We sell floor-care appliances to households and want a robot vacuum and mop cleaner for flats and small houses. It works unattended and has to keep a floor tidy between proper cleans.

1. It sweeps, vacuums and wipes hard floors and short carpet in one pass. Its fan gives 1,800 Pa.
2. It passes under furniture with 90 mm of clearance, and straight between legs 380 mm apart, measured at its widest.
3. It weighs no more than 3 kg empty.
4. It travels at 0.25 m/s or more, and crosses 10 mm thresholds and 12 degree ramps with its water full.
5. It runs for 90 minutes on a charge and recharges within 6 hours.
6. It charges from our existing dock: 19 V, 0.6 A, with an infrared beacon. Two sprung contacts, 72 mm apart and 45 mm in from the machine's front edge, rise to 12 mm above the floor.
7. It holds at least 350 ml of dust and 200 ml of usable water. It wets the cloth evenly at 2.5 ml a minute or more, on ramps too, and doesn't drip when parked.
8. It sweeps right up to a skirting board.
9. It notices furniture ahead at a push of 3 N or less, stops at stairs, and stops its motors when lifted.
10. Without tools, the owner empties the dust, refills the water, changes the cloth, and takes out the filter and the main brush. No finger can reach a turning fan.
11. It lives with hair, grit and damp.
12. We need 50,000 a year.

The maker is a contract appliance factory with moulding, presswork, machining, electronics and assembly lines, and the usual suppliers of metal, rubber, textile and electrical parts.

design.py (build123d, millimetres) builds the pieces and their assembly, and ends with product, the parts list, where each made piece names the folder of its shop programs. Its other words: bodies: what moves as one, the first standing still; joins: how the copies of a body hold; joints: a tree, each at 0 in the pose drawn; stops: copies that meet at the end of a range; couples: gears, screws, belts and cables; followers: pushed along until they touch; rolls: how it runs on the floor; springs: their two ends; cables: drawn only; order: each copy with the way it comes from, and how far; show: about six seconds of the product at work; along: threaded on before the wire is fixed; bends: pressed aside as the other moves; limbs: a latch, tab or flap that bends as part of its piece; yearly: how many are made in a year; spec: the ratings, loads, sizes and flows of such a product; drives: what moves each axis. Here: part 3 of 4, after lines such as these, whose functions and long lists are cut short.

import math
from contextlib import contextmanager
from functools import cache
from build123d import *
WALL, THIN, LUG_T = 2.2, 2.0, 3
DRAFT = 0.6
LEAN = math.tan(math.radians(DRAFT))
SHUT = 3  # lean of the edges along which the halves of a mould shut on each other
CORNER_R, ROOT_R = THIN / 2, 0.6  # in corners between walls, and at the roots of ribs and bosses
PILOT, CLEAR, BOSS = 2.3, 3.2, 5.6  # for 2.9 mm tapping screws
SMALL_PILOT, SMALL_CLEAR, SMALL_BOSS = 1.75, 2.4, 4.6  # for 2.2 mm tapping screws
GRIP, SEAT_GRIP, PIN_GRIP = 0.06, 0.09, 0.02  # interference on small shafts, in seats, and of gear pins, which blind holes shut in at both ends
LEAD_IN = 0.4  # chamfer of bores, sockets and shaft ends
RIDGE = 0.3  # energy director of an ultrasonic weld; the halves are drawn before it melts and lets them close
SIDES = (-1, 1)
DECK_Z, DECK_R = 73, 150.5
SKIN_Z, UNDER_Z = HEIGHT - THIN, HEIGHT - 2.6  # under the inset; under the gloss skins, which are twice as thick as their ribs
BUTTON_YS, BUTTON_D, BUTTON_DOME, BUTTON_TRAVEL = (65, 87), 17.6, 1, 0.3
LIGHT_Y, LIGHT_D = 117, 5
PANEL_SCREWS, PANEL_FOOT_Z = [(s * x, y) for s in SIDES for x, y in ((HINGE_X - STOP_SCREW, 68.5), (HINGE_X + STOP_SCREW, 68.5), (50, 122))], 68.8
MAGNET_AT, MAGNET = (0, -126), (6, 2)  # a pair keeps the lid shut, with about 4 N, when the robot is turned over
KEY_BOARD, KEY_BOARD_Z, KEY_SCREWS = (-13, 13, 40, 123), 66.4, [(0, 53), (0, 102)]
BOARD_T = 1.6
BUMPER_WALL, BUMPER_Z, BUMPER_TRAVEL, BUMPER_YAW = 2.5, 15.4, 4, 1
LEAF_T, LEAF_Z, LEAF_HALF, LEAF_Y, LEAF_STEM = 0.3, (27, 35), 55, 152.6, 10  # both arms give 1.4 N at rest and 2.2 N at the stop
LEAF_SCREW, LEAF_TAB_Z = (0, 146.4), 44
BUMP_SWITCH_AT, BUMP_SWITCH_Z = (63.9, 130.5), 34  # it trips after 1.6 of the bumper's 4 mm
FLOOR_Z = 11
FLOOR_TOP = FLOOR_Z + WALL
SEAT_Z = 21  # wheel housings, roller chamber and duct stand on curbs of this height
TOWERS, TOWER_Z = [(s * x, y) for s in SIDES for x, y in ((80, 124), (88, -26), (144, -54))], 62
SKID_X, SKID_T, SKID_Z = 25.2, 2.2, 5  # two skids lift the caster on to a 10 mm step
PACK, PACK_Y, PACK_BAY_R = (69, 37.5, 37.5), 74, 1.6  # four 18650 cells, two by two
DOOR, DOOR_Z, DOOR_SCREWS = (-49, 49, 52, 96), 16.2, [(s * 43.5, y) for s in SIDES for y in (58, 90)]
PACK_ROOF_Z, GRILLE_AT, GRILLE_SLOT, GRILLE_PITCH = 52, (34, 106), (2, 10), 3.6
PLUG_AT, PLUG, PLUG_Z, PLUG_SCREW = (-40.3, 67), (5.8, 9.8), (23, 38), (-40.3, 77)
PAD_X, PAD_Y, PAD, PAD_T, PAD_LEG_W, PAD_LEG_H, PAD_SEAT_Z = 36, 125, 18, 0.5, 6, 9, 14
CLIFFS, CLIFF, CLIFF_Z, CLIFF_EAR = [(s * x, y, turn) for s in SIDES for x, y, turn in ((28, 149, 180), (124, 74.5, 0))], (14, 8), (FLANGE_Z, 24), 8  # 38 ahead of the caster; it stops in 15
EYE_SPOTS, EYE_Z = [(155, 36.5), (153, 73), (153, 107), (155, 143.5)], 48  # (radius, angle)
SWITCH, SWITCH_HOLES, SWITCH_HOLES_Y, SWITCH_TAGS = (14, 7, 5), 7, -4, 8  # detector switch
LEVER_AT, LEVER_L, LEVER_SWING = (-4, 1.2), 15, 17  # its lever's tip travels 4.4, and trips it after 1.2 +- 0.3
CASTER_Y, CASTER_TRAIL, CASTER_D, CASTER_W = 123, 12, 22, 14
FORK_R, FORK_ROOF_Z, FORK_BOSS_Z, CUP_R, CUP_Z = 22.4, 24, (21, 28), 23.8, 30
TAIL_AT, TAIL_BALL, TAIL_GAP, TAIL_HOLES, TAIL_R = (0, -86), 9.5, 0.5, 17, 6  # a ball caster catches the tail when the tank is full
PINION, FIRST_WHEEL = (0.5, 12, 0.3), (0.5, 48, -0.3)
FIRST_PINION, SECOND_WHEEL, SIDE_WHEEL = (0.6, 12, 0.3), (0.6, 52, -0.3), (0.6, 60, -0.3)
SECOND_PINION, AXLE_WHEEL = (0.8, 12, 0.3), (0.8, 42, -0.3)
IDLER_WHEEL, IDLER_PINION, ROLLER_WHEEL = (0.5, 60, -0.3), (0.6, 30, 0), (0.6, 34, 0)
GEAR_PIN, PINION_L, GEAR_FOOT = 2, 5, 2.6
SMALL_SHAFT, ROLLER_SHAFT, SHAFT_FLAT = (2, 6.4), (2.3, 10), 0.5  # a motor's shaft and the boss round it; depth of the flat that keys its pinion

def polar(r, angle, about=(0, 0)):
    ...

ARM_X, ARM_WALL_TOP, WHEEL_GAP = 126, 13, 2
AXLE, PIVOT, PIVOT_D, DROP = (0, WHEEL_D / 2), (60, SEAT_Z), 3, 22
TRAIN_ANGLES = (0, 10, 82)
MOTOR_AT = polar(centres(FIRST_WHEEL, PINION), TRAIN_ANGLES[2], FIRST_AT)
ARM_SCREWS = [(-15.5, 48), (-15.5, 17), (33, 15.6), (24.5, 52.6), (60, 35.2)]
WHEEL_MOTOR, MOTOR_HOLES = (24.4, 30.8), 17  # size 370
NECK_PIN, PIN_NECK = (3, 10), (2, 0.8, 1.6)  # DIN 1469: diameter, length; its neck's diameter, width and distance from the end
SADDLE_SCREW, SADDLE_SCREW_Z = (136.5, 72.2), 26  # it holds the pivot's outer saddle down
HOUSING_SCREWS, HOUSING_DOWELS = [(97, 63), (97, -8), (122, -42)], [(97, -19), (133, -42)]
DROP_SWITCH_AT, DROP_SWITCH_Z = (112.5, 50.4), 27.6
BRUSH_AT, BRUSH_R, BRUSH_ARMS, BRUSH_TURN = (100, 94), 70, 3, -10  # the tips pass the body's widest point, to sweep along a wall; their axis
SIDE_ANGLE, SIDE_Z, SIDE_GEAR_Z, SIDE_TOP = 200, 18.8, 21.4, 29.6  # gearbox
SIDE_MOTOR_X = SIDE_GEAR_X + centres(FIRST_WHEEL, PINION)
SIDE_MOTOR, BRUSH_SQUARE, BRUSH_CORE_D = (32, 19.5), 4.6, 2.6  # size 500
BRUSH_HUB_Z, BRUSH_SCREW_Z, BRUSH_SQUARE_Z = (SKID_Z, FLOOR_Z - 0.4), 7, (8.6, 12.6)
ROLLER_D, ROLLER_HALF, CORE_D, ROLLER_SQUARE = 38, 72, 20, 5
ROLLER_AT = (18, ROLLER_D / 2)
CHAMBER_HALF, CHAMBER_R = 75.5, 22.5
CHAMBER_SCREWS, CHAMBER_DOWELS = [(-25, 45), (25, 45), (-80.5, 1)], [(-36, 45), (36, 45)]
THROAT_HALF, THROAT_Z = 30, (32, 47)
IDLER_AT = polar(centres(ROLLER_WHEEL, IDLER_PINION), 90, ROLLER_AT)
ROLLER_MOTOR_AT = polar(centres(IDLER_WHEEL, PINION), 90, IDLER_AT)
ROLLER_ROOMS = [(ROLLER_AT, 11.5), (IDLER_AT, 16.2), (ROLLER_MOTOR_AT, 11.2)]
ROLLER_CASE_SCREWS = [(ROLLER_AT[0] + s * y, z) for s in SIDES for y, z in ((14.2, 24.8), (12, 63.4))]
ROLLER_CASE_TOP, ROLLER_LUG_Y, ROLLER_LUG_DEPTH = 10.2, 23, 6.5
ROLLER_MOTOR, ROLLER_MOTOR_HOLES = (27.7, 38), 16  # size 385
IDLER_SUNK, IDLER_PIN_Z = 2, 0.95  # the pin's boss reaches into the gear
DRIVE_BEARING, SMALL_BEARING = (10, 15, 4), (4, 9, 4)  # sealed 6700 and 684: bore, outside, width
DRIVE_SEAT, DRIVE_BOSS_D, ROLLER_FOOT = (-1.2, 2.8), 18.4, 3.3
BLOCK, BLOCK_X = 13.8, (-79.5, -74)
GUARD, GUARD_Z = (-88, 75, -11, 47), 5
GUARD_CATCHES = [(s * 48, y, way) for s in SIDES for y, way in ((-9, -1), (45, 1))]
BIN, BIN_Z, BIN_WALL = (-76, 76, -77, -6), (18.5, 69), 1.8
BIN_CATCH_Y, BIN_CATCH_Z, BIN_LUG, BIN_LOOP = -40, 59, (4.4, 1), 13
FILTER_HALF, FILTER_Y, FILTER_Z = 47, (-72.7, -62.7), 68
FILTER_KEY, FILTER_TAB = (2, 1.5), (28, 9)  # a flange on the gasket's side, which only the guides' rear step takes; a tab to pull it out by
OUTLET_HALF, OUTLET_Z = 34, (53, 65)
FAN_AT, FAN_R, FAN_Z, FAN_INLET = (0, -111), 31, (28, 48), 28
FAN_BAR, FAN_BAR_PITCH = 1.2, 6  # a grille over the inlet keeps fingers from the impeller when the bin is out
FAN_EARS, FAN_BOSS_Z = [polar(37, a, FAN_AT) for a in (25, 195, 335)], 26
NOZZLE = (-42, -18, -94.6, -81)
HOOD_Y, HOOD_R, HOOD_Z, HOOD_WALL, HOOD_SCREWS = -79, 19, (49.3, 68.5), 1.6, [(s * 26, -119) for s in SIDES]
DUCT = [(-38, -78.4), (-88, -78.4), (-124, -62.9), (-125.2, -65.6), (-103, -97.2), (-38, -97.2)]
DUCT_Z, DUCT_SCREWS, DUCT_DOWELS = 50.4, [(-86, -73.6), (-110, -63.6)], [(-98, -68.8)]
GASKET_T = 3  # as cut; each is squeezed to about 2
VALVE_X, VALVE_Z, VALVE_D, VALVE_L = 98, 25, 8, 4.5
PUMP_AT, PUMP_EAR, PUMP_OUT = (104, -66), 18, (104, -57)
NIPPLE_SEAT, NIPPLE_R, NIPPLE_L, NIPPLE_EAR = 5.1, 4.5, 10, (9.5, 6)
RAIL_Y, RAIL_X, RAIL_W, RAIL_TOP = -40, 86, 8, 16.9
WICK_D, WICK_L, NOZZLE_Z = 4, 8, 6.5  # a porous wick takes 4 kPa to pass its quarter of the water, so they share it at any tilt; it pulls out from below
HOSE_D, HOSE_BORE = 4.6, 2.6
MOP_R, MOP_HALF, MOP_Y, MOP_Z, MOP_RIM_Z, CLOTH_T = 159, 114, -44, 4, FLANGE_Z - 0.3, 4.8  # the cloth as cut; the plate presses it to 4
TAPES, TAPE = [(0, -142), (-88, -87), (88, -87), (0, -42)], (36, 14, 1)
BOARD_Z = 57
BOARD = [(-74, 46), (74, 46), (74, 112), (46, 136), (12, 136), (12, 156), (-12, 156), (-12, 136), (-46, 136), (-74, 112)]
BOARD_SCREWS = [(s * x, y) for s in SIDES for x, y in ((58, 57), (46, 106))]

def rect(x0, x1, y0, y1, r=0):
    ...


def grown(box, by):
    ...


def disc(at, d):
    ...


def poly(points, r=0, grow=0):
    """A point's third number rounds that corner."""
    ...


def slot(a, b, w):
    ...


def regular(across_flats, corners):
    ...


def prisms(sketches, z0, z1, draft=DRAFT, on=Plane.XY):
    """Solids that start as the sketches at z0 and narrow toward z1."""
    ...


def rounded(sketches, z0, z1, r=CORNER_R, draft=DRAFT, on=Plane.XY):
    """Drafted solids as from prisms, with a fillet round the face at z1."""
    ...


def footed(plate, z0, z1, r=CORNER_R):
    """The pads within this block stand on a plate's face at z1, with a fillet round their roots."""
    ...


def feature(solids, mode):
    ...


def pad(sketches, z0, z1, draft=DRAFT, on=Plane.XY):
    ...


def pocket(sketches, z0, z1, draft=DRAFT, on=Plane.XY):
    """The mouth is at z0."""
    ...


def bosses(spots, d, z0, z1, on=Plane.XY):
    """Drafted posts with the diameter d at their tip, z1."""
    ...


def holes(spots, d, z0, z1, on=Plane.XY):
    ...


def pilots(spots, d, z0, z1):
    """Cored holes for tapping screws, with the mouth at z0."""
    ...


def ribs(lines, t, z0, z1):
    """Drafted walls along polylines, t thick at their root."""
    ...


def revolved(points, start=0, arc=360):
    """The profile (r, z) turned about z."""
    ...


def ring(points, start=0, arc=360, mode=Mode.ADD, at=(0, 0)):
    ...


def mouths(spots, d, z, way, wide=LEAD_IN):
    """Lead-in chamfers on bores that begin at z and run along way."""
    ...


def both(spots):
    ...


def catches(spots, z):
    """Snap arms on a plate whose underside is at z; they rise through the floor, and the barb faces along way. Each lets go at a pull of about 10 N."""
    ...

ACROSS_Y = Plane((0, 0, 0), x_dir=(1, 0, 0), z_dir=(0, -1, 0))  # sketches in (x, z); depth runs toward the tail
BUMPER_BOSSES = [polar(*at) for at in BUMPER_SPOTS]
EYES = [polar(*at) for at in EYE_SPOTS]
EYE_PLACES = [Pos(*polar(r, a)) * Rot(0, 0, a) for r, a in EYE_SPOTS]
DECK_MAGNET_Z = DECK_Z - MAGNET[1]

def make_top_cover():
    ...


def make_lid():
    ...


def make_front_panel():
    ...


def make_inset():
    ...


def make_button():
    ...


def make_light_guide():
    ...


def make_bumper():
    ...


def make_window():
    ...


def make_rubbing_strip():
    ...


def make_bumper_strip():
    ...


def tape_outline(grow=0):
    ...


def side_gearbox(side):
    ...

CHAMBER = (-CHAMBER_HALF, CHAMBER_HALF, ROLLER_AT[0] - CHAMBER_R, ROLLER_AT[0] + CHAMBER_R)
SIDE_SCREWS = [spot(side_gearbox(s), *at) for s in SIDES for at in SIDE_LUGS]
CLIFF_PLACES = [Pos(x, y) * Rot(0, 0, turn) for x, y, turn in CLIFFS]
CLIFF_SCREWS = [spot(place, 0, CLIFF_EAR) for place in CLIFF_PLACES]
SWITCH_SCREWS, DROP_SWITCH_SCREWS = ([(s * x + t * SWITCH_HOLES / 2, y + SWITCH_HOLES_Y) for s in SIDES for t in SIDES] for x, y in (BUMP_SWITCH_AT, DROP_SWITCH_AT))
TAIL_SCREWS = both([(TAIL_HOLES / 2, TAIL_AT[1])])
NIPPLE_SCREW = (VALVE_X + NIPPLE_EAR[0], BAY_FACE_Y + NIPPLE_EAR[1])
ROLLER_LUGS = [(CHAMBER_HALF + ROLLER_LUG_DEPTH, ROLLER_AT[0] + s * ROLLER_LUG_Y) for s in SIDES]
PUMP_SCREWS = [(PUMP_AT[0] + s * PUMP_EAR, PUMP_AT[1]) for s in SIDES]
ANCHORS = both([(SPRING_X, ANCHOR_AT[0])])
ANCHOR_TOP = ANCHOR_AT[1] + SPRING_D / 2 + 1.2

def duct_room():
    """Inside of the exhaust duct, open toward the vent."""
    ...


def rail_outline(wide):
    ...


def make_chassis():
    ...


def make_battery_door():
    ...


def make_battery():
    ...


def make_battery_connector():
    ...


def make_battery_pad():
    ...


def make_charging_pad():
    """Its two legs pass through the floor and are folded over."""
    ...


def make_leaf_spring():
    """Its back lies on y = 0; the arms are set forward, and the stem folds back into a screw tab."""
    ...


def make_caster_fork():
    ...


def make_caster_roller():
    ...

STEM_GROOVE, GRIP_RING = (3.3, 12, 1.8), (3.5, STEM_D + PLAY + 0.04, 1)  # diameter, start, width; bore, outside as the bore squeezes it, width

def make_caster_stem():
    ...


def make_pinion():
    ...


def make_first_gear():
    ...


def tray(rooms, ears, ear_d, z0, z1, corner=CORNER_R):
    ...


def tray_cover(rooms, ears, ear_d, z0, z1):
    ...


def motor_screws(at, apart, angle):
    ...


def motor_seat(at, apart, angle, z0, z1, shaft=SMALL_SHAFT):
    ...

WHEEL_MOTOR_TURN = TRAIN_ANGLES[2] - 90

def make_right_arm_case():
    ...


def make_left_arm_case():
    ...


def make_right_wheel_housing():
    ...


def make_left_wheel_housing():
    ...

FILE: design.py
# ---- Roller
ROLLER_LUG_SPOTS = [ROLLER_AT[0] + s * ROLLER_LUG_Y for s in SIDES]


def roller_lug_slots():
    """Open outward, so that the screws keep the case against the chamber."""
    return prisms([slot((y, ROLLER_LUG_DEPTH), (y, ROLLER_CASE_TOP + 5), CLEAR) for y in ROLLER_LUG_SPOTS], -SEAT_Z + 1, -SEAT_Z - 4, 0, ACROSS_Y)


def make_roller_case():
    top = ROLLER_CASE_TOP
    with BuildPart() as case:
        pad([rect(ROLLER_AT[0] + s * 12, ROLLER_AT[0] + s * (ROLLER_LUG_Y + 3.8), SEAT_Z - 0.04, SEAT_Z + LUG_T + 0.04) for s in SIDES], top, 0)
        tray(ROLLER_ROOMS, ROLLER_CASE_SCREWS, 5.2, 0, top, ROOT_R)
        add(roller_lug_slots(), mode=Mode.SUBTRACT)
        bosses([IDLER_AT], 5, THIN, 2.45 + IDLER_SUNK)
        holes([IDLER_AT], GEAR_PIN - PIN_GRIP, 5, IDLER_PIN_Z)
        mouths([IDLER_AT], GEAR_PIN, 2.45 + IDLER_SUNK, -1, 0.3)
        pad(disc(ROLLER_AT, DRIVE_BOSS_D), -THIN, 0, 0)  # it also pilots the case in the chamber's end
        pad(disc(ROLLER_AT, DRIVE_BOSS_D), THIN, DRIVE_SEAT[1], 0)
        holes([ROLLER_AT], DRIVE_BEARING[1] - SEAT_GRIP, *DRIVE_SEAT)
        holes([ROLLER_AT], DRIVE_BEARING[1] - 1.8, -THIN, 0)
        mouths([ROLLER_AT], DRIVE_BEARING[1] - SEAT_GRIP, DRIVE_SEAT[1], -1, 0.3)
        pilots(ROLLER_CASE_SCREWS, SMALL_PILOT, top, 1.5)
        motor_seat(ROLLER_MOTOR_AT, ROLLER_MOTOR_HOLES, 0, 0, THIN, ROLLER_SHAFT)
    return case.part


def make_roller_cover():
    z0, z1 = ROLLER_CASE_TOP, ROLLER_CASE_TOP + THIN
    with BuildPart() as cover:
        tray_cover(ROLLER_ROOMS, ROLLER_CASE_SCREWS, 5.2, z0, z1)
        bosses([IDLER_AT], 4.6, z0, z0 - 0.45)
        bosses([IDLER_AT], 4.6, z1, z1 + 1.8)
        holes([IDLER_AT], GEAR_PIN + 0.05, z0 - 1, IDLER_PIN_Z + 12.1)
        mouths([IDLER_AT], GEAR_PIN + 0.05, z0 - 0.45, 1)
        _, outside, width = SMALL_BEARING
        bosses([ROLLER_AT], outside + 3.6, z1, z0 + width + 1.6)
        holes([ROLLER_AT], outside - SEAT_GRIP, z0, z0 + width)
        holes([ROLLER_AT], outside - 2.4, z0, z0 + width + 0.4)
        mouths([ROLLER_AT], outside - SEAT_GRIP, z0, 1)
        holes(ROLLER_CASE_SCREWS, SMALL_CLEAR, z0, z1)
    return cover.part


def chamber_block(inset):
    """The arch over the roller with its throat: the outside, or the room."""
    y0, r = CHAMBER[2], CORNER_R + THIN - inset
    with BuildPart(mode=Mode.PRIVATE) as block:
        pad(disc(ROLLER_AT, 2 * (CHAMBER_R - inset)), -90, 90, 0, Plane.YZ)
        add(prisms(rect(-CHAMBER_HALF + inset, CHAMBER_HALF - inset, -20, 60), SEAT_Z, 60), mode=Mode.INTERSECT)
        fillet(block.edges().filter_by(lambda edge: edge.center().Z > SEAT_Z + 1 and abs(edge.center().X) > THROAT_HALF), r)
        with BuildPart() as throat:
            pad(rect(-THROAT_HALF - 4 + inset, THROAT_HALF + 4 - inset, y0 - 6, ROLLER_AT[0] + 6), SEAT_Z, THROAT_Z[1] + 4 - inset)
            pocket(poly([(2, 53 - 1.2 * inset), (30, 35 - 1.2 * inset), (30, 60), (2, 60)]), -50, 50, 0, Plane.YZ)
            fillet(throat.edges().filter_by(lambda edge: edge.center().Z > THROAT_Z[0] and edge.center().Y > y0 - 4 and abs(edge.center().X) > THROAT_HALF), r)
        fillet(block.edges().filter_by(GeomType.ELLIPSE).filter_by(lambda edge: THROAT_HALF < abs(edge.center().X) < CHAMBER_HALF / 2), CORNER_R)
        add(prisms(rect(-90, 90, y0 + inset, 60), SEAT_Z, 60), mode=Mode.INTERSECT)
    return block.part


def chamber_notches():
    """For the bearing block, and for the boss of the gear case."""
    y, z = ROLLER_AT
    return [prisms(rect(s * 70, s * 80, y - wide / 2 - play, y + wide / 2 + play), SEAT_Z, z + wide / 2, SHUT)[0] for s, wide, play in zip(SIDES, (BLOCK, DRIVE_BOSS_D + 0.1), (0.3, 0.15))]


def throat_outline():
    return rect(-THROAT_HALF, THROAT_HALF, *THROAT_Z, 2)


def make_roller_chamber():
    with BuildPart() as chamber:
        add(chamber_block(0))
        pad([slot(at, (at[0], at[1] - 4), 7) for at in CHAMBER_SCREWS[:2] + CHAMBER_DOWELS] + [slot(CHAMBER_SCREWS[2], (CHAMBER_SCREWS[2][0] + 4, CHAMBER_SCREWS[2][1] + 1), 7)], SEAT_Z, SEAT_Z + WALL, 0)
        add(chamber_block(THIN), mode=Mode.SUBTRACT)
        holes(CHAMBER_SCREWS + CHAMBER_DOWELS, CLEAR, SEAT_Z, SEAT_Z + WALL)
        add(chamber_notches(), mode=Mode.SUBTRACT)
        pocket(throat_outline(), 0, 8, 0, ACROSS_Y)
    return chamber.part


CORE_END, CORE_BORE, FIN_R, CAP_R = ROLLER_HALF - THIN, 16.8, 14.5, 13
BLADE = (CORE_D / 2, ROLLER_D / 2 - 0.1, 1.5)  # root, tip, thickness
TUFTS, TUFT_PITCH, TUFT_SWEEP = 23, 6, 3.6  # of a chevron; degrees from one to the next
SQUARE_END = CHAMBER_HALF + 0.2  # the square's flats are parallel up to here


def chevron_turn(k):
    return TUFT_SWEEP * (abs(k) - TUFTS / 4)


def make_roller_core():
    """Along z; the square drive is at +z, and the cap closes the open end."""
    r, t, last = CORE_D / 2, BLADE[2], TUFTS // 2
    with BuildPart() as curbs:  # a bristle strip is glued into the groove between them
        path = [(-(r + 0.6) * math.sin(math.radians(chevron_turn(k))), k * TUFT_PITCH) for k in (-last - 0.4, 0, last + 0.4)]
        pad([slot((xa + s * 3.5, za), (xb + s * 3.5, zb), 1.4) for s in SIDES for (xa, za), (xb, zb) in zip(path, path[1:])], -r / 2, -r - 3, on=ACROSS_Y)
        add(prisms(disc((0, 0), CORE_D + 3.2), -CORE_END, CORE_END, 0), mode=Mode.INTERSECT)
    # A blade is glued into a slot; the tall fin follows it and takes its load.
    fins = poly([(r - 1, -t - 1.5), (FIN_R - 1.6, -t - 1.5), (FIN_R - 1.5, -t - 0.04), (r, -t), (r, 0), (FIN_R, 0.05), (FIN_R - 0.1, 1.8), (r - 1, 1.8)])
    with BuildPart() as core:
        pad(disc((0, 0), CORE_D - 0.02), CORE_END, ROLLER_HALF, 0)
        with BuildSketch(Plane.XY.offset(-CORE_END)) as section:
            add([disc((0, 0), CORE_D - 0.02), fins, Rot(0, 0, 180) * fins])
            fillet(section.vertices().filter_by(lambda corner: math.hypot(corner.X, corner.Y) < r and abs(corner.Y) > t + 0.1), 0.8)  # at the fins' roots
        extrude(amount=2 * CORE_END)
        add([Rot(0, 0, turn) * curbs.part for turn in (0, 180)])
        pad(regular(ROLLER_SQUARE, 4), ROLLER_HALF, SQUARE_END, 0)
        pad(regular(ROLLER_SQUARE, 4), SQUARE_END, ROLLER_HALF + 6, 12)  # its tip tapers, so that the roller tilts out
        holes([(0, 0)], CORE_BORE, -CORE_END, 3 - CORE_END)
        pocket(disc((0, 0), CORE_BORE), 3 - CORE_END, CORE_END)
    return core.part


def make_roller_cap():
    plug, stub = (CORE_BORE - 0.1) / 2, (SMALL_BEARING[0] + SEAT_GRIP) / 2
    z0, z1 = BLOCK_X[1], -ROLLER_HALF
    with BuildPart() as cap:
        ring([(0, z0 - 4), (1.7, z0 - 4), (stub, z0 - 3.7), (stub, z0), (2.7, z0), (2.7, z1), (CAP_R, z1), (CAP_R, -CORE_END), (plug, -CORE_END), (plug, 2.8 - CORE_END),
              (plug - 0.4, 5 - CORE_END), (plug - 1.6, 5 - CORE_END), (plug - 1.8, -CORE_END), (0, -CORE_END)])
    return cap.part


def make_bearing_block():
    depth = BLOCK_X[1] - BLOCK_X[0]
    with BuildPart() as block:
        pad(rect(-BLOCK / 2, BLOCK / 2, -BLOCK / 2, BLOCK / 2, 1.5), 0, -depth)
        _, outside, width = SMALL_BEARING
        holes([(0, 0)], outside - SEAT_GRIP, 0, -width)  # the cap's shoulder shuts the bearing in
        mouths([(0, 0)], outside - SEAT_GRIP, 0, -1)
        holes([(0, 0)], outside - 2.4, 0, -width - 0.4)
    return block.part


def make_bristle_row():
    """A chevron of tufts on a backing strip."""
    r = CORE_D / 2
    with BuildPart() as row:
        with BuildSketch() as foot:
            Circle(r + 1.2)
            Circle(r, mode=Mode.SUBTRACT)
            add(rect(-2, 2, 0, 20), mode=Mode.INTERSECT)
        tuft = revolved([(0, r + 0.8), (1.3, r + 0.8), (2, ROLLER_D / 2 - 0.15), (0, ROLLER_D / 2 - 0.15)]).rotate(Axis.X, -90)
        block = prisms(foot.sketch, -TUFT_PITCH / 2 - 0.2, TUFT_PITCH / 2 + 0.2, 0)[0]
        places = [Pos(0, 0, k * TUFT_PITCH) * Rot(0, 0, chevron_turn(k)) for k in range(-(TUFTS // 2), TUFTS // 2 + 1)]
        add([place * shape for place in places for shape in (block, tuft)])
    return row.part


def make_roller_blade():
    with BuildPart() as blade:
        pad(rect(1 - CORE_END, CORE_END - 1, *BLADE[:2], 1), 0, BLADE[2], 0)
    return blade.part


GUARD_WINDOW = (-ROLLER_HALF - 0.6, ROLLER_HALF + 0.6, ROLLER_AT[0] - 18.8, ROLLER_AT[0] + 17.8)


def guard_notch():
    """For the boss of the gear case."""
    y, z = ROLLER_AT
    return prisms(rect(ROLLER_HALF - 1, GUARD[1] + 2, y - 6, y + 6), FLOOR_Z, z - DRIVE_BOSS_D / 2 - 0.4, SHUT)


def make_roller_guard():
    top, (x0, x1, y0, y1), y = GUARD_Z + THIN, GUARD, ROLLER_AT[0]
    with BuildPart() as guard:
        pad(rect(x0, x1, y0 - 2, y1 + 7, 4), FLOOR_Z, GUARD_Z)
        pocket(poly([(y1 + 1, GUARD_Z), (y1 + 8, FLOOR_Z - 0.6), (y1 + 8, GUARD_Z)]), x0 - 1, x1 + 1, 0, Plane.YZ)  # ramp for thresholds
        pocket(rect(x0 + 1.8, x1 - 1.8, y0 - 0.2, y1 + 1.5, 2.2), FLOOR_Z, top)
        pad(rect(*grown(GUARD_WINDOW, 1.5)), top, FLOOR_Z)
        pocket(rect(*GUARD_WINDOW), FLOOR_Z, GUARD_Z)
        add(guard_notch(), mode=Mode.SUBTRACT)
        pad([rect(BLOCK_X[0] - 1, BLOCK_X[1] - 2, y + s * 2.5, y + s * 4) for s in SIDES], top, ROLLER_AT[1] - BLOCK / 2)  # holds the bearing block up
        pad(rect(BLOCK_X[0] - 2.2, BLOCK_X[0], y - 5, y + 5), top, ROLLER_AT[1])  # and in
        catches(GUARD_CATCHES, GUARD_Z)
    return guard.part


LIP = (69, 9.5, 1)


def make_guard_lip():
    with BuildPart() as lip:
        pad(rect(-LIP[0], LIP[0], 0, LIP[1], 1), 0, LIP[2], 0)
    return lip.part


# ---- Bin and air path
def outlet_outline():
    return rect(-OUTLET_HALF, OUTLET_HALF, *OUTLET_Z, 2)


def at_bin_ends(inner, outer, wide):
    return [rect(s * (BIN[1] + inner), s * (BIN[1] + outer), BIN_CATCH_Y - wide / 2, BIN_CATCH_Y + wide / 2) for s in SIDES]


def loop_windows():
    """In the lid's loops, round the bin's lugs."""
    return prisms(at_bin_ends(-0.6, 4, BIN_LUG[0] + 2), DECK_Z, BIN_CATCH_Z - 0.1, SHUT)


def make_dust_bin():
    floor = BIN_Z[0] + BIN_WALL
    with BuildPart() as box:
        pad(rect(*BIN, 6), BIN_Z[1], BIN_Z[0])
        chamfer(box.edges().group_by(Axis.Z)[0], 1.2)  # leads it in between the gaskets
        pad(at_bin_ends(-1, BIN_LUG[1], BIN_LUG[0]), BIN_Z[1], BIN_CATCH_Z)
        add(rounded(rect(*grown(BIN, -BIN_WALL), 6 - BIN_WALL), BIN_Z[1], floor, BIN_WALL / 2), mode=Mode.SUBTRACT)
        guide, step = FILTER_HALF + 1.2, FILTER_Y[0] + FILTER_KEY[1] + 1.3
        path = [(guide + FILTER_KEY[0] + 0.2, BIN[2] + 1.8), (guide + FILTER_KEY[0] + 0.2, step), (guide, step), (guide, FILTER_Y[1] + 1.05), (guide - 4, FILTER_Y[1] + 1.05)]
        ribs([[(s * x, y) for x, y in path] for s in SIDES], 2.1, floor - 0.5, FILTER_Z - 2)
        fillet(box.edges().filter_by(lambda edge: edge.length > 40 and abs(abs(edge.center().X) - path[0][0]) < 2 and edge.center().Y < FILTER_Y[0] - 1), ROOT_R)  # where the guides meet the wall
        pocket(throat_outline(), 0, 12, 0, ACROSS_Y)
        pocket(outlet_outline(), 74.5, 80, 0, ACROSS_Y)
    return box.part


GRIP_YS = (-26, -44)
LOOP_TIP_Z = BIN_CATCH_Z - 4


def across_loops(points, wide):
    """A profile (beyond the bin's end, z) at both ends of the bin."""
    return prisms([poly([(s * (BIN[1] + x), z) for x, z in points][::s]) for s in SIDES], -BIN_CATCH_Y - wide / 2, -BIN_CATCH_Y + wide / 2, 0, ACROSS_Y)


def make_bin_lid():
    """A loop at each end snaps over a lug on the bin's outside, and a fingertip under its flared tip lifts it off with about 4 N. The suction draws the lid on to the rim."""
    z0, under, tip = BIN_Z[1], DECK_Z - BIN_WALL, LOOP_TIP_Z
    with BuildPart() as lid:
        pad(rect(*BIN, 6), z0, DECK_Z)
        pad(rect(*grown(BIN, -BIN_WALL - 0.1), 4.1), z0, z0 - 0.9, 0)
        pocket(rect(*grown(BIN, -BIN_WALL - 1.3), 2.9), z0 - 0.9, under)
        with footed(rect(*grown(BIN, -4)), DECK_Z, under, BIN_WALL / 2):  # finger wells
            feature(rounded([rect(-22, 22, y - 7.5, y + 7.5, 5) for y in GRIP_YS], under, DECK_Z - 14, 2.5), Mode.ADD)
        add(rounded([rect(-20.4, 20.4, y - 5.9, y + 5.9, 3.4) for y in GRIP_YS], DECK_Z, DECK_Z - 12.4, BIN_WALL / 2), mode=Mode.SUBTRACT)
        ribs([[(-FILTER_HALF, FILTER_Y[1] - 3), (FILTER_HALF, FILTER_Y[1] - 3)]], 1.4, under, FILTER_Z + 0.1)  # holds the filter down
        loops = across_loops([(-1, DECK_Z), (-1, z0), (0.1, z0), (0.22, tip + 2.8), (1.9, tip), (3, tip), (2.98, tip + 0.8), (1.92, tip + 3.2), (1.75, DECK_Z)], 2 * BIN_LOOP)
        add([loop & sides for loop, sides in zip(loops, prisms(at_bin_ends(-3, 5, BIN_LOOP), tip, DECK_Z))])
        add(loop_windows(), mode=Mode.SUBTRACT)
    return lid.part


FILTER = (-FILTER_HALF, FILTER_HALF, BIN_Z[0] + BIN_WALL, FILTER_Z)
FILTER_DEPTH = FILTER_Y[1] - FILTER_Y[0]


def make_filter_frame():
    """Its grid faces the dust; z runs with the air."""
    with BuildPart() as frame:
        pad(rect(*FILTER, 2), FILTER_DEPTH, 0)
        pad(rect(-FILTER_HALF - FILTER_KEY[0], FILTER_HALF + FILTER_KEY[0], FILTER[2] + 3, FILTER_Z - 3, 1), FILTER_DEPTH, FILTER_DEPTH - FILTER_KEY[1], 0)
        pad(rect(-FILTER_TAB[0] / 2, FILTER_TAB[0] / 2, FILTER_Z - 2, FILTER_Z - 0.2, 0.5), 0, -FILTER_TAB[1])
        add(rounded(rect(*grown(FILTER, -1.5), 0.8), FILTER_DEPTH, 1.4, ROOT_R), mode=Mode.SUBTRACT)
        pocket([rect(x - 9.6, x + 9.6, FILTER[2] + 4, FILTER[3] - 4, 2) for x in (-32.4, -10.8, 10.8, 32.4)], 0, 1.4, 0)
        wedge = poly([(FILTER_Z - 16, 0), (FILTER_Z - 6, -0.87), (FILTER_Z - 3, -0.87), (FILTER_Z - 3, 0)])  # bears on the bin's drafted guides
        for s in SIDES:
            pad(wedge, s * (FILTER_HALF - 2.6), s * (FILTER_HALF - 0.4), 0, Plane.YZ)
    return frame.part


def make_filter_gasket():
    """Between the frame's rim and the wall round the outlet."""
    with BuildPart() as foam:
        pad(rect(*FILTER, 2), 0, GASKET_T, 0)
        pocket(rect(*grown(FILTER, -3), 1), 0, GASKET_T, 0)
    return foam.part


def filter_layer(t, inset=1.65):
    with BuildPart() as layer:
        pad(rect(*grown(FILTER, -inset), 1), 0, t, 0)
    return layer.part


def make_filter_mesh():
    return filter_layer(0.5, 2.2)


def make_filter_foam():
    return filter_layer(2)

def make_fine_filter():
    x0, x1, y0, y1 = grown(FILTER, -1.6)
    pleats, depth = 22, 6
    crease = [(x0 + (x1 - x0) * k / (2 * pleats), (depth - 0.9) * (k % 2)) for k in range(2 * pleats + 1)]
    with BuildPart() as media:
        pad(poly(crease + [(x, z + 0.9) for x, z in reversed(crease)]), -y0 - 0.6, -y1 + 0.6, 0, ACROSS_Y)
        pad([rect(x0 + 1, x1 - 1, y0, y0 + 1), rect(x0 + 1, x1 - 1, y1 - 1, y1)], 0, depth, 0)
    return media.part


FLAP_ROOT_Z, FLAP_OPEN = THROAT_Z[1] + 2, 70
FLAP_ROOT_Y = BIN[3] - BIN_WALL - (BIN_Z[1] - FLAP_ROOT_Z) * LEAN
FLAP_WALL = Plane(Pos(0, FLAP_ROOT_Y, FLAP_ROOT_Z) * Rot(90 - DRAFT, 0, 0) * Pos(0, -FLAP_ROOT_Z))  # inside of the bin's drafted front wall


def make_bin_flap():
    """Glued above its root; the air draws it open, and it keeps the dust in when the fan stops."""
    with BuildPart() as flap:
        pad(rect(-THROAT_HALF - 2, THROAT_HALF + 2, THROAT_Z[0] - 2, FLAP_ROOT_Z + 6, 2), 0, 0.5, 0, FLAP_WALL)
    return flap.part


def gasket(half, z):
    with BuildPart() as foam:
        pad(rect(-half - 3.5, half + 3.5, z[0] - 3.5, z[1] + 3.5, 3), 0, GASKET_T, 0)
        pocket(rect(-half, half, *z, 2), 0, GASKET_T, 0)
    return foam.part


def make_throat_gasket():
    return gasket(THROAT_HALF, THROAT_Z)


def make_hood_gasket():
    return gasket(OUTLET_HALF, OUTLET_Z)


def make_fan_gasket():
    with BuildPart() as foam:
        ring([(FAN_INLET / 2, 0), (FAN_INLET / 2 + 4, 0), (FAN_INLET / 2 + 4, 2), (FAN_INLET / 2, 2)])
    return foam.part


def hood_outline(inset):
    half, r = OUTLET_HALF + 2 - inset, HOOD_R - inset
    with BuildSketch(mode=Mode.PRIVATE) as s:
        add(poly([(half, HOOD_Y), (-half, HOOD_Y), polar(r, 212, FAN_AT), polar(r, 328, FAN_AT)]))
        add(disc(FAN_AT, 2 * r + 0.02))
    return s.sketch


def hood_room():
    z0, z1 = HOOD_Z
    with BuildPart(mode=Mode.PRIVATE) as room:
        pad(hood_outline(THIN), z0, z1, 0)
        add(prisms(rect(-60, 60, z0 + HOOD_WALL, z1 - HOOD_WALL), -HOOD_Y, 140, on=ACROSS_Y), mode=Mode.INTERSECT)
        fillet(room.edges().filter_by(lambda edge: edge.center().Y < HOOD_Y - 1 and abs(edge.tangent_at().Z) < 0.5), HOOD_WALL / 2)
    return room.part


def make_fan_hood():
    z0, z1 = HOOD_Z
    with BuildPart() as hood:
        pad(hood_outline(0), z0, z1)
        pad(rect(-OUTLET_HALF - 3.5, OUTLET_HALF + 3.5, HOOD_Y - 1.8, HOOD_Y + 0.3), z0, z1)
        pad([slot(at, (at[0] * 0.6, at[1] + 3), 6.4) for at in HOOD_SCREWS], z0, z0 + THIN, 0)
        bosses(HOOD_SCREWS, 5, z0, FAN_Z[1])
        pocket(rect(-60, 60, HOOD_Y, HOOD_Y + 2), z0, z1, 0)
        add(hood_room(), mode=Mode.SUBTRACT)
        bars = [rect(x - FAN_BAR / 2, x + FAN_BAR / 2, -200, 0) for x in (FAN_BAR_PITCH * (k - 1.5) for k in range(4))]
        pocket(disc(FAN_AT, FAN_INLET) - bars, z0, z0 + 4, 0)
        holes(HOOD_SCREWS, 2.7, FAN_Z[1], z0 + THIN)
    return hood.part


def between_duct_ends():
    """Both open ends lean back."""
    inlet_x, (x, y) = DUCT[0][0], DUCT[3]
    ahead, behind = [(x + 4 * (end_x - x), y + 4 * (end_y - y)) for end_x, end_y in (DUCT[2], DUCT[4])]
    return prisms(poly([(inlet_x, ahead[1]), ahead, (x, y), behind, (inlet_x, behind[1])]), SEAT_Z, DUCT_Z + 1, SHUT)[0]


def duct_passage():
    return rounded(duct_room() + rect(-50, -30, DUCT[-1][1] + 1.8, DUCT[0][1] - 1.8), SEAT_Z, DUCT_Z - 1.8)[0] & between_duct_ends()


def make_exhaust_duct():
    with BuildPart() as duct:
        pad(poly(DUCT), SEAT_Z, DUCT_Z)
        pad([slot(at, (at[0] - 1.5, at[1] - 4), 7) for at in DUCT_SCREWS + DUCT_DOWELS], SEAT_Z, SEAT_Z + WALL, 0)
        add(between_duct_ends(), mode=Mode.INTERSECT)
        add(duct_passage(), mode=Mode.SUBTRACT)
        holes(DUCT_SCREWS + DUCT_DOWELS, CLEAR, SEAT_Z, SEAT_Z + WALL)
    return duct.part


# ---- Water
RAIL_INLET, RAIL_LAND_Z, SPIGOT_L = (RAIL_X, RAIL_Y), FLOOR_TOP + RIDGE, 9


def make_water_rail():
    top = RAIL_TOP + SPIGOT_L
    with BuildPart() as rail:
        pad(rail_outline(RAIL_W), RAIL_LAND_Z, RAIL_TOP)
        pad(rail_outline(RAIL_W - 1.2) - rail_outline(RAIL_W - 2.8), RAIL_LAND_Z, FLOOR_TOP, 45)  # energy director
        ring([(0, RAIL_TOP), (1.55, RAIL_TOP), (1.48, top - 3), (1.68, top - 2.6), (1.3, top), (0, top)], at=RAIL_INLET)  # barbed spigot
        pocket(rail_outline(RAIL_W - 2 * THIN), RAIL_LAND_Z, RAIL_TOP - 1.6, 0)
        holes([RAIL_INLET], 1.2, FLOOR_TOP, top)
    return rail.part


def make_wick():
    with BuildPart() as wick:
        pad(disc((0, 0), WICK_D), 0, WICK_L, 0)
        chamfer(wick.edges().filter_by(GeomType.CIRCLE), LEAD_IN)
    return wick.part


def make_nipple():
    """z = 0 is the flange's face on the front of the bay wall; the tank's valve slides over +z, and the slotted tip lifts its poppet."""
    (ear_x, ear_z), seat, shank = NIPPLE_EAR, SEAT_Z - VALVE_Z - 0.04, NIPPLE_SEAT / 2 - 0.05
    with BuildPart() as nipple:
        ring([(0, -7.4), (1.3, -7.4), (1.7, -5.2), (1.5, -4.8), (1.55, 0), (shank, 0), (shank, 2), (1.95, 2.1), (1.88, NIPPLE_L - 2), (1.4, NIPPLE_L), (0, NIPPLE_L)])
        pad(rect(-NIPPLE_R, ear_x + 4, seat, NIPPLE_R), 0, -1.8)
        pad(rect(ear_x - 4, ear_x + 4, seat, seat + WALL + 0.08), 0, -ear_z - 3.5)
        pocket(slot((ear_x, -ear_z), (ear_x, -20), CLEAR), 0, 5, 0, ACROSS_Y)  # its closed end takes the tank's push
        holes([(0, 0)], 1.2, -8, NIPPLE_L)
        pocket(rect(-3, 3, -0.62, 0.62), NIPPLE_L, NIPPLE_L - 2, 0)
    return nipple.part


def make_suction_hose():
    with BuildPart() as hose:
        ring([(HOSE_BORE / 2, 0), (HOSE_D / 2, 0), (HOSE_D / 2, 16), (HOSE_BORE / 2, 16)])
    return hose.part


HOSE_FOOT, HOSE_TOP = (RAIL_TOP + 3, 37), 44


def make_delivery_hose():
    """An arch from the rail's spigot, at the origin, to the pump's."""
    reach = math.dist(RAIL_INLET, PUMP_OUT)
    with BuildPart() as hose:
        with BuildLine(Plane.XZ) as path:
            Line((0, HOSE_FOOT[0]), (0, HOSE_TOP))
            ThreePointArc((0, HOSE_TOP), (reach / 2, HOSE_TOP + reach / 2), (reach, HOSE_TOP))
            Line((reach, HOSE_TOP), (reach, HOSE_FOOT[1]))
        with BuildSketch(Plane.XY.offset(HOSE_FOOT[0])):
            Circle(HOSE_D / 2)
            Circle(HOSE_BORE / 2, mode=Mode.SUBTRACT)
        sweep(path=path.line)
    return hose.part


def make_hook_tape():
    with BuildPart() as tape:
        pad(tape_outline(), MOP_Z, MOP_Z + TAPE[2], 0)
    return tape.part


# ---- Boards
def make_main_board():
    with BuildPart() as board:
        pad(poly(BOARD), 0, BOARD_T, 0)
        holes(BOARD_SCREWS, CLEAR, 0, BOARD_T)
    return board.part


def make_key_board():
    with BuildPart() as board:
        pad(rect(*KEY_BOARD), 0, BOARD_T, 0)
        holes(KEY_SCREWS, SMALL_CLEAR, 0, BOARD_T)
    return board.part


# ================================================================ Bought units; a motor's shaft leaves its face, z = 0, along +z
def motor_can(d, length, apart, tail, shaft=SMALL_SHAFT):
    r, bore, boss = d / 2, shaft[0] / 2 + 0.03, shaft[1] / 2
    with BuildPart() as can:
        ring([(0, -length - tail), (r - 1.5, -length - tail), (r - 0.5, 1 - length - tail), (r - 0.5, -length), (r, -length), (r, -0.8), (r - 0.8, 0), (boss, 0), (boss, 1.6),
              (bore, 1.6), (bore, -4), (r - 4.6, -4), (r - 4.6, 3 - length), (bore, 3 - length), (bore, 1 - length), (0, 1 - length)])
        holes(motor_screws((0, 0), apart, 0), 2.5, 0, -3.6)
        if tail > 3:  # the encoder's socket
            pad(rect(r - 3, r + 3, -6.5, 6.5), -length - 0.3, 0.8 - length - tail, 0)
        else:
            pad([rect(-1, 1, s * (r - 4) - 0.2, s * (r - 4) + 0.2) for s in SIDES], -length - tail, -length - tail - 2, 0)
    return can.part


def motor_rotor(d, length, end, shaft=SMALL_SHAFT):
    r, s = d / 2 - 5, shaft[0] / 2
    with BuildPart() as rotor:
        ring([(0, 1.1 - length), (s, 1.1 - length), (s, 3.1 - length), (r, 3.1 - length), (r, -4.1), (s, -4.1), (s, end - 0.2), (s - 0.2, end), (0, end)])
        pocket(rect(s - SHAFT_FLAT, 2, -2, 2), end, end - PINION_L - 0.2, 0)
    return rotor.part


def make_wheel_motor():
    return motor_can(*WHEEL_MOTOR, MOTOR_HOLES, 5)


def make_wheel_rotor():
    return motor_rotor(*WHEEL_MOTOR, 8)


def make_brush_motor():
    return motor_can(*SIDE_MOTOR, MOTOR_HOLES, 1.1)


def make_brush_rotor():
    return motor_rotor(*SIDE_MOTOR, 7.6)


def make_roller_motor():
    return motor_can(*ROLLER_MOTOR, ROLLER_MOTOR_HOLES, 1.1, ROLLER_SHAFT)


def make_roller_rotor():
    return motor_rotor(*ROLLER_MOTOR, 9.8, ROLLER_SHAFT)


FAN_PLUG = (-28, -108)


def make_fan():
    z0, z1 = FAN_Z
    with BuildPart() as fan:
        pad([disc(FAN_AT, 2 * FAN_R), rect(NOZZLE[0], 0, *NOZZLE[2:])], z0, z1, 0)
        pad(disc(FAN_AT, 36), z0, FLOOR_TOP + 3, 3)
        pad([slot(at, ((at[0] + FAN_AT[0]) / 2, (at[1] + FAN_AT[1]) / 2), 10) for at in FAN_EARS], z0, z0 + THIN, 0)
        pad(rect(FAN_PLUG[0] - 2.2, FAN_PLUG[0] + 2.2, FAN_PLUG[1] - 5, FAN_PLUG[1] + 5), z1, z1 + 5, 0)
        pocket([disc(FAN_AT, 2 * FAN_R - 4), rect(NOZZLE[0], 0, NOZZLE[2] + 1.2, NOZZLE[3] - 1.2)], z0 + THIN, z1 - 4.5, 0)
        holes([FAN_AT], FAN_INLET, z1, z1 - 5)
        holes([FAN_AT], 3.06, z0 + THIN, z0 - 9)
        holes(HOOD_SCREWS, 2.5, z1, z1 - 3.8)
        pocket([slot(at, (2 * at[0] - FAN_AT[0], 2 * at[1] - FAN_AT[1]), 6) for at in FAN_EARS], z0, z0 + THIN, 0)
    return fan.part


def make_impeller():
    z0, z1 = FAN_Z[0] + THIN + 0.2, FAN_Z[1] - 5.5
    with BuildPart() as impeller:
        ring([(0, z0 - 11), (1.5, z0 - 11), (1.5, z0), (24, z0), (24, z0 + 1.2), (6, z0 + 1.2), (3, z0 + 6), (0, z0 + 6)])
        pad([slot(polar(11, a), polar(23.3, a + 38), 1) for a in range(0, 360, 40)], z0 + 1, z1, 0)
        ring([(14, z1 - 1), (24, z1 - 1), (24, z1), (14, z1)])
    return impeller.part


def make_grommet():
    with BuildPart() as grommet:
        ring([(2, 0), (4.3, 0), (4.3, 2), (3, 2), (3, 4), (4.3, 4), (4.3, 6), (2, 6)])
    return grommet.part


PUMP_INLET_Y = -84


def make_pump():
    x, y = PUMP_AT
    with BuildPart() as pump:
        pad(disc(PUMP_AT, 25), SEAT_Z, 35, 0)
        pad(slot(*PUMP_SCREWS, 7), SEAT_Z, SEAT_Z + WALL, 0)
        pad(rect(x - 6, x + 6, y - 6, y + 4, 3), 35, 60, 0)
        pad(disc(PUMP_OUT, 3), 35, 43, 0)
        pad(disc((VALVE_X, VALVE_Z), 3), -y, -PUMP_INLET_Y + 2, 0, ACROSS_Y)
        holes([PUMP_AT], 19, 23, 32)
        holes([PUMP_AT], 3.06, 32, 40)
        holes([PUMP_OUT], 1.4, 30, 43)
        holes([(VALVE_X, VALVE_Z)], 1.4, -y, -PUMP_INLET_Y + 2, ACROSS_Y)
        holes(PUMP_SCREWS, CLEAR, SEAT_Z, SEAT_Z + WALL)
    return pump.part


def make_pump_rotor():
    with BuildPart() as rotor:
        pad([disc((0, 0), 8)] + [disc(polar(5.4, a), 6) for a in (0, 120, 240)], 23.1, 31.9, 0)
        pad(disc((0, 0), 3), 31.9, 39.8, 0)
    return rotor.part


def make_microswitch():
    """Lies on z = 0; the lever stands before the face y = 0, hinged between two ears."""
    long, deep, high = SWITCH
    with BuildPart() as switch:
        pad(rect(-long / 2, long / 2, -deep, 0), 0, high, 0)
        for z in (0, high - 0.95):
            pad(rect(LEVER_AT[0] - 1.4, LEVER_AT[0] + 1.4, 0, LEVER_AT[1] + 1.2), z, z + 0.95, 0)
        pad([rect(x - 0.25, x + 0.25, -deep - 2.6, -deep) for x in (-SWITCH_TAGS / 2, SWITCH_TAGS / 2)], 1.3, high - 1.3, 0)
        holes([(s * SWITCH_HOLES / 2, SWITCH_HOLES_Y) for s in SIDES], 2.35, 0, high)
        holes([LEVER_AT], 1.06, 0, high)
    return switch.part


def make_switch_lever():
    """As it stands free."""
    tip = polar(LEVER_L, LEVER_SWING, LEVER_AT)
    with BuildPart() as lever:
        pad(slot(LEVER_AT, tip, 0.8) + disc(LEVER_AT, 1.8) + disc(tip, 1.6), 1, SWITCH[2] - 1, 0)
        pad(disc(LEVER_AT, 1), 0, SWITCH[2], 0)
    return lever.part


TAIL_BALL_Z = TAIL_GAP + TAIL_BALL / 2


def make_tail_caster():
    with BuildPart() as cage:
        ring([(0, FLOOR_Z), (TAIL_R, FLOOR_Z), (TAIL_R, SKID_Z), (TAIL_R - 1.3, 2.6), (0, 2.6)])
        pad(slot((-TAIL_HOLES / 2, 0), (TAIL_HOLES / 2, 0), 5.6), FLOOR_Z - THIN, FLOOR_Z, 0)
        with Locations((0, 0, TAIL_BALL_Z)):
            Sphere(TAIL_BALL / 2 + 0.04, mode=Mode.SUBTRACT)
        holes(both([(TAIL_HOLES / 2, 0)]), SMALL_CLEAR, FLOOR_Z - THIN, FLOOR_Z)
    return cage.part


def make_tail_ball():
    with BuildPart() as ball:
        Sphere(TAIL_BALL / 2)
    return ball.part


def make_key_switch():
    with BuildPart() as switch:
        pad(rect(-3, 3, -3, 3), 0, 3.6, 0)
        holes([(0, 0)], 3.56, 3.6, 3)
        holes([(0, 0)], 4.4, 3, 2.4 - BUTTON_TRAVEL)
    return switch.part


def make_key_stem():
    with BuildPart() as stem:
        ring([(0, 2.4), (2.15, 2.4), (2.15, 3), (1.75, 3), (1.75, DECK_Z - KEY_BOARD_Z - BOARD_T), (0, DECK_Z - KEY_BOARD_Z - BOARD_T)])
    return stem.part


def make_cliff_sensor():
    with BuildPart() as sensor:
        pad(rect(-CLIFF[0] / 2, CLIFF[0] / 2, -CLIFF[1] / 2, CLIFF[1] / 2, 1), CLIFF_Z[0], CLIFF_Z[1] + WALL, 0)
        pad(slot((0, 2), (0, CLIFF_EAR), 6.4), CLIFF_Z[1], CLIFF_Z[1] + WALL, 0)
        holes([(0, CLIFF_EAR)], CLEAR, CLIFF_Z[1], CLIFF_Z[1] + WALL)
        holes([(s * 3.4, 0) for s in SIDES], 4.4, CLIFF_Z[0], CLIFF_Z[0] + 2)
    return sensor.part


def make_obstacle_sensor():
    """Emitter and receiver look along +x, either side of the screw."""
    with BuildPart() as sensor:
        pad(rect(-4, 3.5, -8, 8, 1), 0, 2, 0)
        pad([rect(-4, 3.5, s * 3.2, s * 8, 1) for s in SIDES], 2, 8, 0)
        pad([disc((s * 5.6, 5), 3) for s in SIDES], 3, 5, 0, Plane.YZ)
        holes([(0, 0)], SMALL_CLEAR, 0, 2)
    return sensor.part


# ---- Standard parts
def pan_screw(d, length, head, high, point):
    with BuildPart() as screw:
        tip = [(0.1 * d, -length), (d / 2, 0.8 * d - length)] if point else [(d / 2 - 0.3, -length), (d / 2, 0.3 - length)]
        ring([(0, -length), *tip, (d / 2, 0), (head / 2, 0), (head / 2, 0.55 * high), (0.33 * head, high), (0, high)])
    return screw.part


def tapping(d, length):
    return pan_screw(d, length, 1.9 * d, 0.83 * d, True)


def make_flanged_screw():  # its flange keeps a spring's hook on the post
    with BuildPart() as screw:
        add(tapping(2.2, 6.5))
        pad(disc((0, 0), 6.4), 0, 0.5, 0)
    return screw.part


SHOULDER_L, SHOULDER_THREAD = 5.6, 8


def make_shoulder_screw():  # it seats on the boss, and its head squeezes a grommet by 0.4
    with BuildPart() as screw:
        add(tapping(2.9, SHOULDER_L + SHOULDER_THREAD))
        pad(disc((0, 0), 4), 0, -SHOULDER_L, 0)
        pad(disc((0, 0), 8), 0, 0.7, 0)
    return screw.part


def make_magnet():
    with BuildPart() as magnet:
        pad(disc((0, 0), MAGNET[0]), 0, MAGNET[1], 0)
        chamfer(magnet.edges().filter_by(GeomType.CIRCLE), 0.15)
    return magnet.part


def machine_screw(length):  # ISO 7045 M2.5, with a locking patch
    return pan_screw(2.5, length, 5, 2.1, False)


def dowel(d, length):  # ISO 2338
    with BuildPart() as pin:
        pad(disc((0, 0), d), 0, length, 0)
        chamfer(pin.edges().filter_by(GeomType.CIRCLE), d / 10)
    return pin.part


def make_neck_pin():
    d, width, from_end = PIN_NECK
    middle = NECK_PIN[1] - from_end
    with BuildPart() as pin:
        add(dowel(*NECK_PIN))
        pocket(disc((0, 0), 2 * NECK_PIN[0]) - disc((0, 0), d), middle - width / 2, middle + width / 2, 0)
    return pin.part


def bearing_ring(size, outer):
    """The inner ring, or the outer one with the balls and seals."""
    bore, outside, width = size
    r0, r1 = (bore / 2 + 0.85, outside / 2) if outer else (bore / 2, bore / 2 + 0.8)
    with BuildPart() as race:
        ring([(r0, 0), (r1, 0), (r1, width), (r0, width)])
    return race.part


def make_grip_ring():
    bore, outside, width = GRIP_RING
    with BuildPart() as clip:
        pad(disc((0, 0), outside), 0, width, 0)
        pocket([disc((0, 0), bore), rect(0, outside, -1.3, 1.3)], 0, width, 0)
    return clip.part


# ================================================================ Where things stand
def arm_frame(side):
    return Plane((side * ARM_X, 0, 0), x_dir=(0, side, 0), z_dir=(side, 0, 0)).location


def in_arm(side, at, depth, turn=0, flip=False):
    return arm_frame(side) * Pos(side * at[0], at[1], depth) * Rot(0, 0, turn if side > 0 else 180 - turn) * Rot(180 * flip, 0, 0)


def in_roller_case(at, depth, turn=0, flip=False):
    return Plane.YZ.offset(CHAMBER_HALF).location * Pos(*at, depth) * Rot(0, 0, turn) * Rot(180 * flip, 0, 0)


def in_side_case(side, at, z, turn=0, flip=False):
    return side_gearbox(side) * Pos(*at, z) * Rot(0, 0, turn) * Rot(180 * flip, 0, 0)


def meshing(gear, turn, mate, toward):
    """The angle at which mate, which lies in the direction toward, meshes with a gear that stands at turn."""
    return toward + 180 + 180 / mate[1] + (toward - turn) * gear[1] / mate[1]


def down_at(spots, z):
    return [Pos(*at, z) for at in spots]


def up_at(spots, z):
    return [Pos(*at, z) * Rot(180, 0, 0) for at in spots]


def switch_places(at, z):
    """The left switch lies on its other face, so that both levers point outward."""
    return [Pos(-at[0], at[1], z + SWITCH[2]) * Rot(0, 180, 0), Pos(*at, z)]


def facing_tail(y):
    """z runs toward the tail from the plane at y."""
    return ACROSS_Y.offset(-y).location


SECOND_TURN = meshing(AXLE_WHEEL, 0, SECOND_PINION, TRAIN_ANGLES[0])
FIRST_TURN = meshing(SECOND_WHEEL, SECOND_TURN, FIRST_PINION, TRAIN_ANGLES[1])
WHEEL_PINION_TURN = meshing(FIRST_WHEEL, FIRST_TURN, PINION, TRAIN_ANGLES[2])
BRUSH_GEAR_TURN = BRUSH_TURN - SIDE_ANGLE
SIDE_GEAR_TURN = meshing(SIDE_WHEEL, BRUSH_GEAR_TURN, FIRST_PINION, 0)
SIDE_PINION_TURN = meshing(FIRST_WHEEL, SIDE_GEAR_TURN, PINION, 0)
IDLER_TURN = meshing(ROLLER_WHEEL, 0, IDLER_PINION, 90)
ROLLER_PINION_TURN = meshing(IDLER_WHEEL, IDLER_TURN, PINION, 90)
SIDE_MOTOR_Z = SIDE_TOP + WALL
ROLLER = Plane.YZ.location * Pos(*ROLLER_AT)
CASTER_AXLE = Plane.YZ.location * Pos(CASTER_Y - CASTER_TRAIL, CASTER_D / 2)
BRUSHES = [in_side_case(s, (0, 0), 0, s * BRUSH_GEAR_TURN) for s in SIDES]
DROP_SWITCHES = switch_places(DROP_SWITCH_AT, DROP_SWITCH_Z)
BUMP_SWITCHES = switch_places(BUMP_SWITCH_AT, BUMP_SWITCH_Z)
SMALL_BEARINGS = [ROLLER * Pos(0, 0, BLOCK_X[1] - SMALL_BEARING[2]), in_roller_case(ROLLER_AT, ROLLER_CASE_TOP)]
HOSE_TURN = math.degrees(math.atan2(PUMP_OUT[1] - RAIL_Y, PUMP_OUT[0] - RAIL_X))
FILTER_PLACE = Pos(0, FILTER_Y[0], FILTER[2]) * Rot(DRAFT, 0, 0) * Pos(0, FILTER_DEPTH, -FILTER[2])  # parallel to the bin's drafted wall
LIP_PLACE = Pos(0, GUARD_WINDOW[2], FLOOR_Z) * Rot(-90 + DRAFT, 0, 0) * Pos(0, 1, 0)

# Screws: where each head bears, by size and by the step that drives it
SCREWS = {
    "Screw 2.9x9.5": {
        "housings": down_at(both(HOUSING_SCREWS), SEAT_Z + WALL) + down_at(both([SADDLE_SCREW]), SADDLE_SCREW_Z + LUG_T),
        "chamber": down_at(CHAMBER_SCREWS, SEAT_Z + WALL), "duct": down_at(DUCT_SCREWS, SEAT_Z + WALL),
        "roller case": down_at(ROLLER_LUGS, SEAT_Z + LUG_T), "pump": down_at(PUMP_SCREWS + [NIPPLE_SCREW], SEAT_Z + WALL), "cliffs": down_at(CLIFF_SCREWS, CLIFF_Z[1] + WALL),
        "board": down_at(BOARD_SCREWS, BOARD_Z + BOARD_T), "cover": up_at(TOWERS, TOWER_Z - WALL), "door": up_at(DOOR_SCREWS, DOOR_Z - THIN),
        "left wheel": [in_arm(-1, AXLE, -16, flip=True)], "right wheel": [in_arm(1, AXLE, -16, flip=True)]},
    "Flanged screw": {"anchors": down_at(ANCHORS, ANCHOR_TOP)},
    "Screw 2.9x13": {"brush cases": down_at(SIDE_SCREWS, SIDE_MOTOR_Z)},
    "Shoulder screw": {"fan": down_at(FAN_EARS, FAN_BOSS_Z + SHOULDER_L)},
    "Screw 2.9x6.5": {"leaf": down_at([LEAF_SCREW], LEAF_TAB_Z + LEAF_T)},
    "Screw 2.2x13": {"switches": down_at(SWITCH_SCREWS, BUMP_SWITCH_Z + SWITCH[2]) + down_at(DROP_SWITCH_SCREWS, DROP_SWITCH_Z + SWITCH[2])},
    "Screw 2.2x6.5": {"panel": up_at(PANEL_SCREWS, PANEL_FOOT_Z - THIN), "keys": up_at(KEY_SCREWS, KEY_BOARD_Z), "connector": down_at([PLUG_SCREW], PLUG_Z[1]),
                      "tail": up_at(TAIL_SCREWS, FLOOR_Z - THIN)},
    "Screw 2.2x9.5": {
        "left arm": [in_arm(-1, at, ARM_WALL_TOP + THIN) for at in ARM_SCREWS], "right arm": [in_arm(1, at, ARM_WALL_TOP + THIN) for at in ARM_SCREWS],
        "roller cover": [in_roller_case(at, ROLLER_CASE_TOP + THIN) for at in ROLLER_CASE_SCREWS], "eyes": down_at(EYES, EYE_Z + 2), "bumper": up_at(BUMPER_BOSSES, BUMPER_Z - THIN),
        "left brush": up_at([(-BRUSH_AT[0], BRUSH_AT[1])], BRUSH_SCREW_Z), "right brush": up_at([BRUSH_AT], BRUSH_SCREW_Z)},
    "Screw M2.5x5": {
        **{f"{name} wheel motor": [in_arm(s, at, THIN) for at in motor_screws(MOTOR_AT, MOTOR_HOLES, WHEEL_MOTOR_TURN)] for s, name in zip(SIDES, ("left", "right"))},
        **{f"{name} brush motor": [in_side_case(s, at, SIDE_TOP, flip=True) for at in motor_screws((SIDE_MOTOR_X, 0), MOTOR_HOLES, 90)] for s, name in zip(SIDES, ("left", "right"))},
        "roller motor": [in_roller_case(at, THIN) for at in motor_screws(ROLLER_MOTOR_AT, ROLLER_MOTOR_HOLES, 0)]},
    "Screw M2.5x6": {"hood": down_at(HOOD_SCREWS, HOOD_Z[0] + THIN)},
}


def copies(part, places):
    return [place * part for place in places]


def driven(size, part):
    return copies(part, [place for places in SCREWS[size].values() for place in places])


if __name__ == "__main__":
    pinion, first_gear = make_pinion(), make_first_gear()
    assembly = Compound(children=[
        Location() * make_chassis(),  # Chassis-1
        Location() * make_top_cover(),  # Top cover-1
        Location() * make_lid(),  # Lid-1
        *copies(make_magnet(), down_at([MAGNET_AT], UNDER_Z - MAGNET[1]) + down_at([MAGNET_AT], DECK_MAGNET_Z)),  # Magnet
        Location() * make_front_panel(),  # Front panel-1
        Location() * make_inset(),  # Inset-1
        Pos(0, LIGHT_Y) * make_light_guide(),  # Light guide-1
        *copies(make_button(), [Pos(0, y) for y in BUTTON_YS]),  # Button
        Pos(0, 0, KEY_BOARD_Z) * make_key_board(),  # Key board-1
        *copies(make_key_switch(), [Pos(0, y, KEY_BOARD_Z + BOARD_T) for y in BUTTON_YS]),  # Key switch
        *copies(make_key_stem(), [Pos(0, y, KEY_BOARD_Z + BOARD_T) for y in BUTTON_YS]),  # Key stem
        Location() * make_bumper(),  # Bumper-1
        Location() * make_window(),  # Window-1
        Location() * make_rubbing_strip(),  # Rubbing strip-1
        Location() * make_bumper_strip(),  # Bumper strip-1
        Pos(0, LEAF_Y) * make_leaf_spring(),  # Leaf spring-1
        *copies(make_microswitch(), BUMP_SWITCHES + DROP_SWITCHES),  # Microswitch
        *copies(make_switch_lever(), BUMP_SWITCHES + DROP_SWITCHES),  # Switch lever
        *copies(make_obstacle_sensor(), [Pos(0, 0, EYE_Z) * place for place in EYE_PLACES]),  # Obstacle sensor
        *copies(make_cliff_sensor(), CLIFF_PLACES),  # Cliff sensor
        *copies(make_charging_pad(), down_at(both([(PAD_X, PAD_Y)]), FLOOR_Z - PAD_T)),  # Charging pad
        Pos(0, 0, BOARD_Z) * make_main_board(),  # Main board-1
        Pos(0, PACK_Y, FLOOR_Z + THIN) * make_battery(),  # Battery-1
        Location() * make_battery_connector(),  # Battery connector-1
        Pos(0, PACK_Y, PACK_ROOF_Z - 2) * make_battery_pad(),  # Battery pad-1
        Location() * make_battery_door(),  # Battery door-1
        Pos(0, CASTER_Y) * make_caster_fork(),  # Caster fork-1
        Pos(0, CASTER_Y, FORK_BOSS_Z[1]) * make_caster_stem(),  # Caster stem-1
        Pos(0, CASTER_Y, FORK_BOSS_Z[1] + STEM_GROOVE[1] + 0.4) * make_grip_ring(),  # Grip ring-1
        CASTER_AXLE * make_caster_roller(),  # Caster roller-1
        CASTER_AXLE * Pos(0, 0, -10) * dowel(GEAR_PIN, 20),  # Caster axle-1
        Pos(*TAIL_AT) * make_tail_caster(),  # Tail caster-1
        Pos(*TAIL_AT, TAIL_BALL_Z) * make_tail_ball(),  # Tail ball-1
        Location() * make_left_wheel_housing(),  # Left wheel housing-1
        Location() * make_right_wheel_housing(),  # Right wheel housing-1
        arm_frame(-1) * make_left_arm_case(),  # Left arm case-1
        arm_frame(1) * make_right_arm_case(),  # Right arm case-1
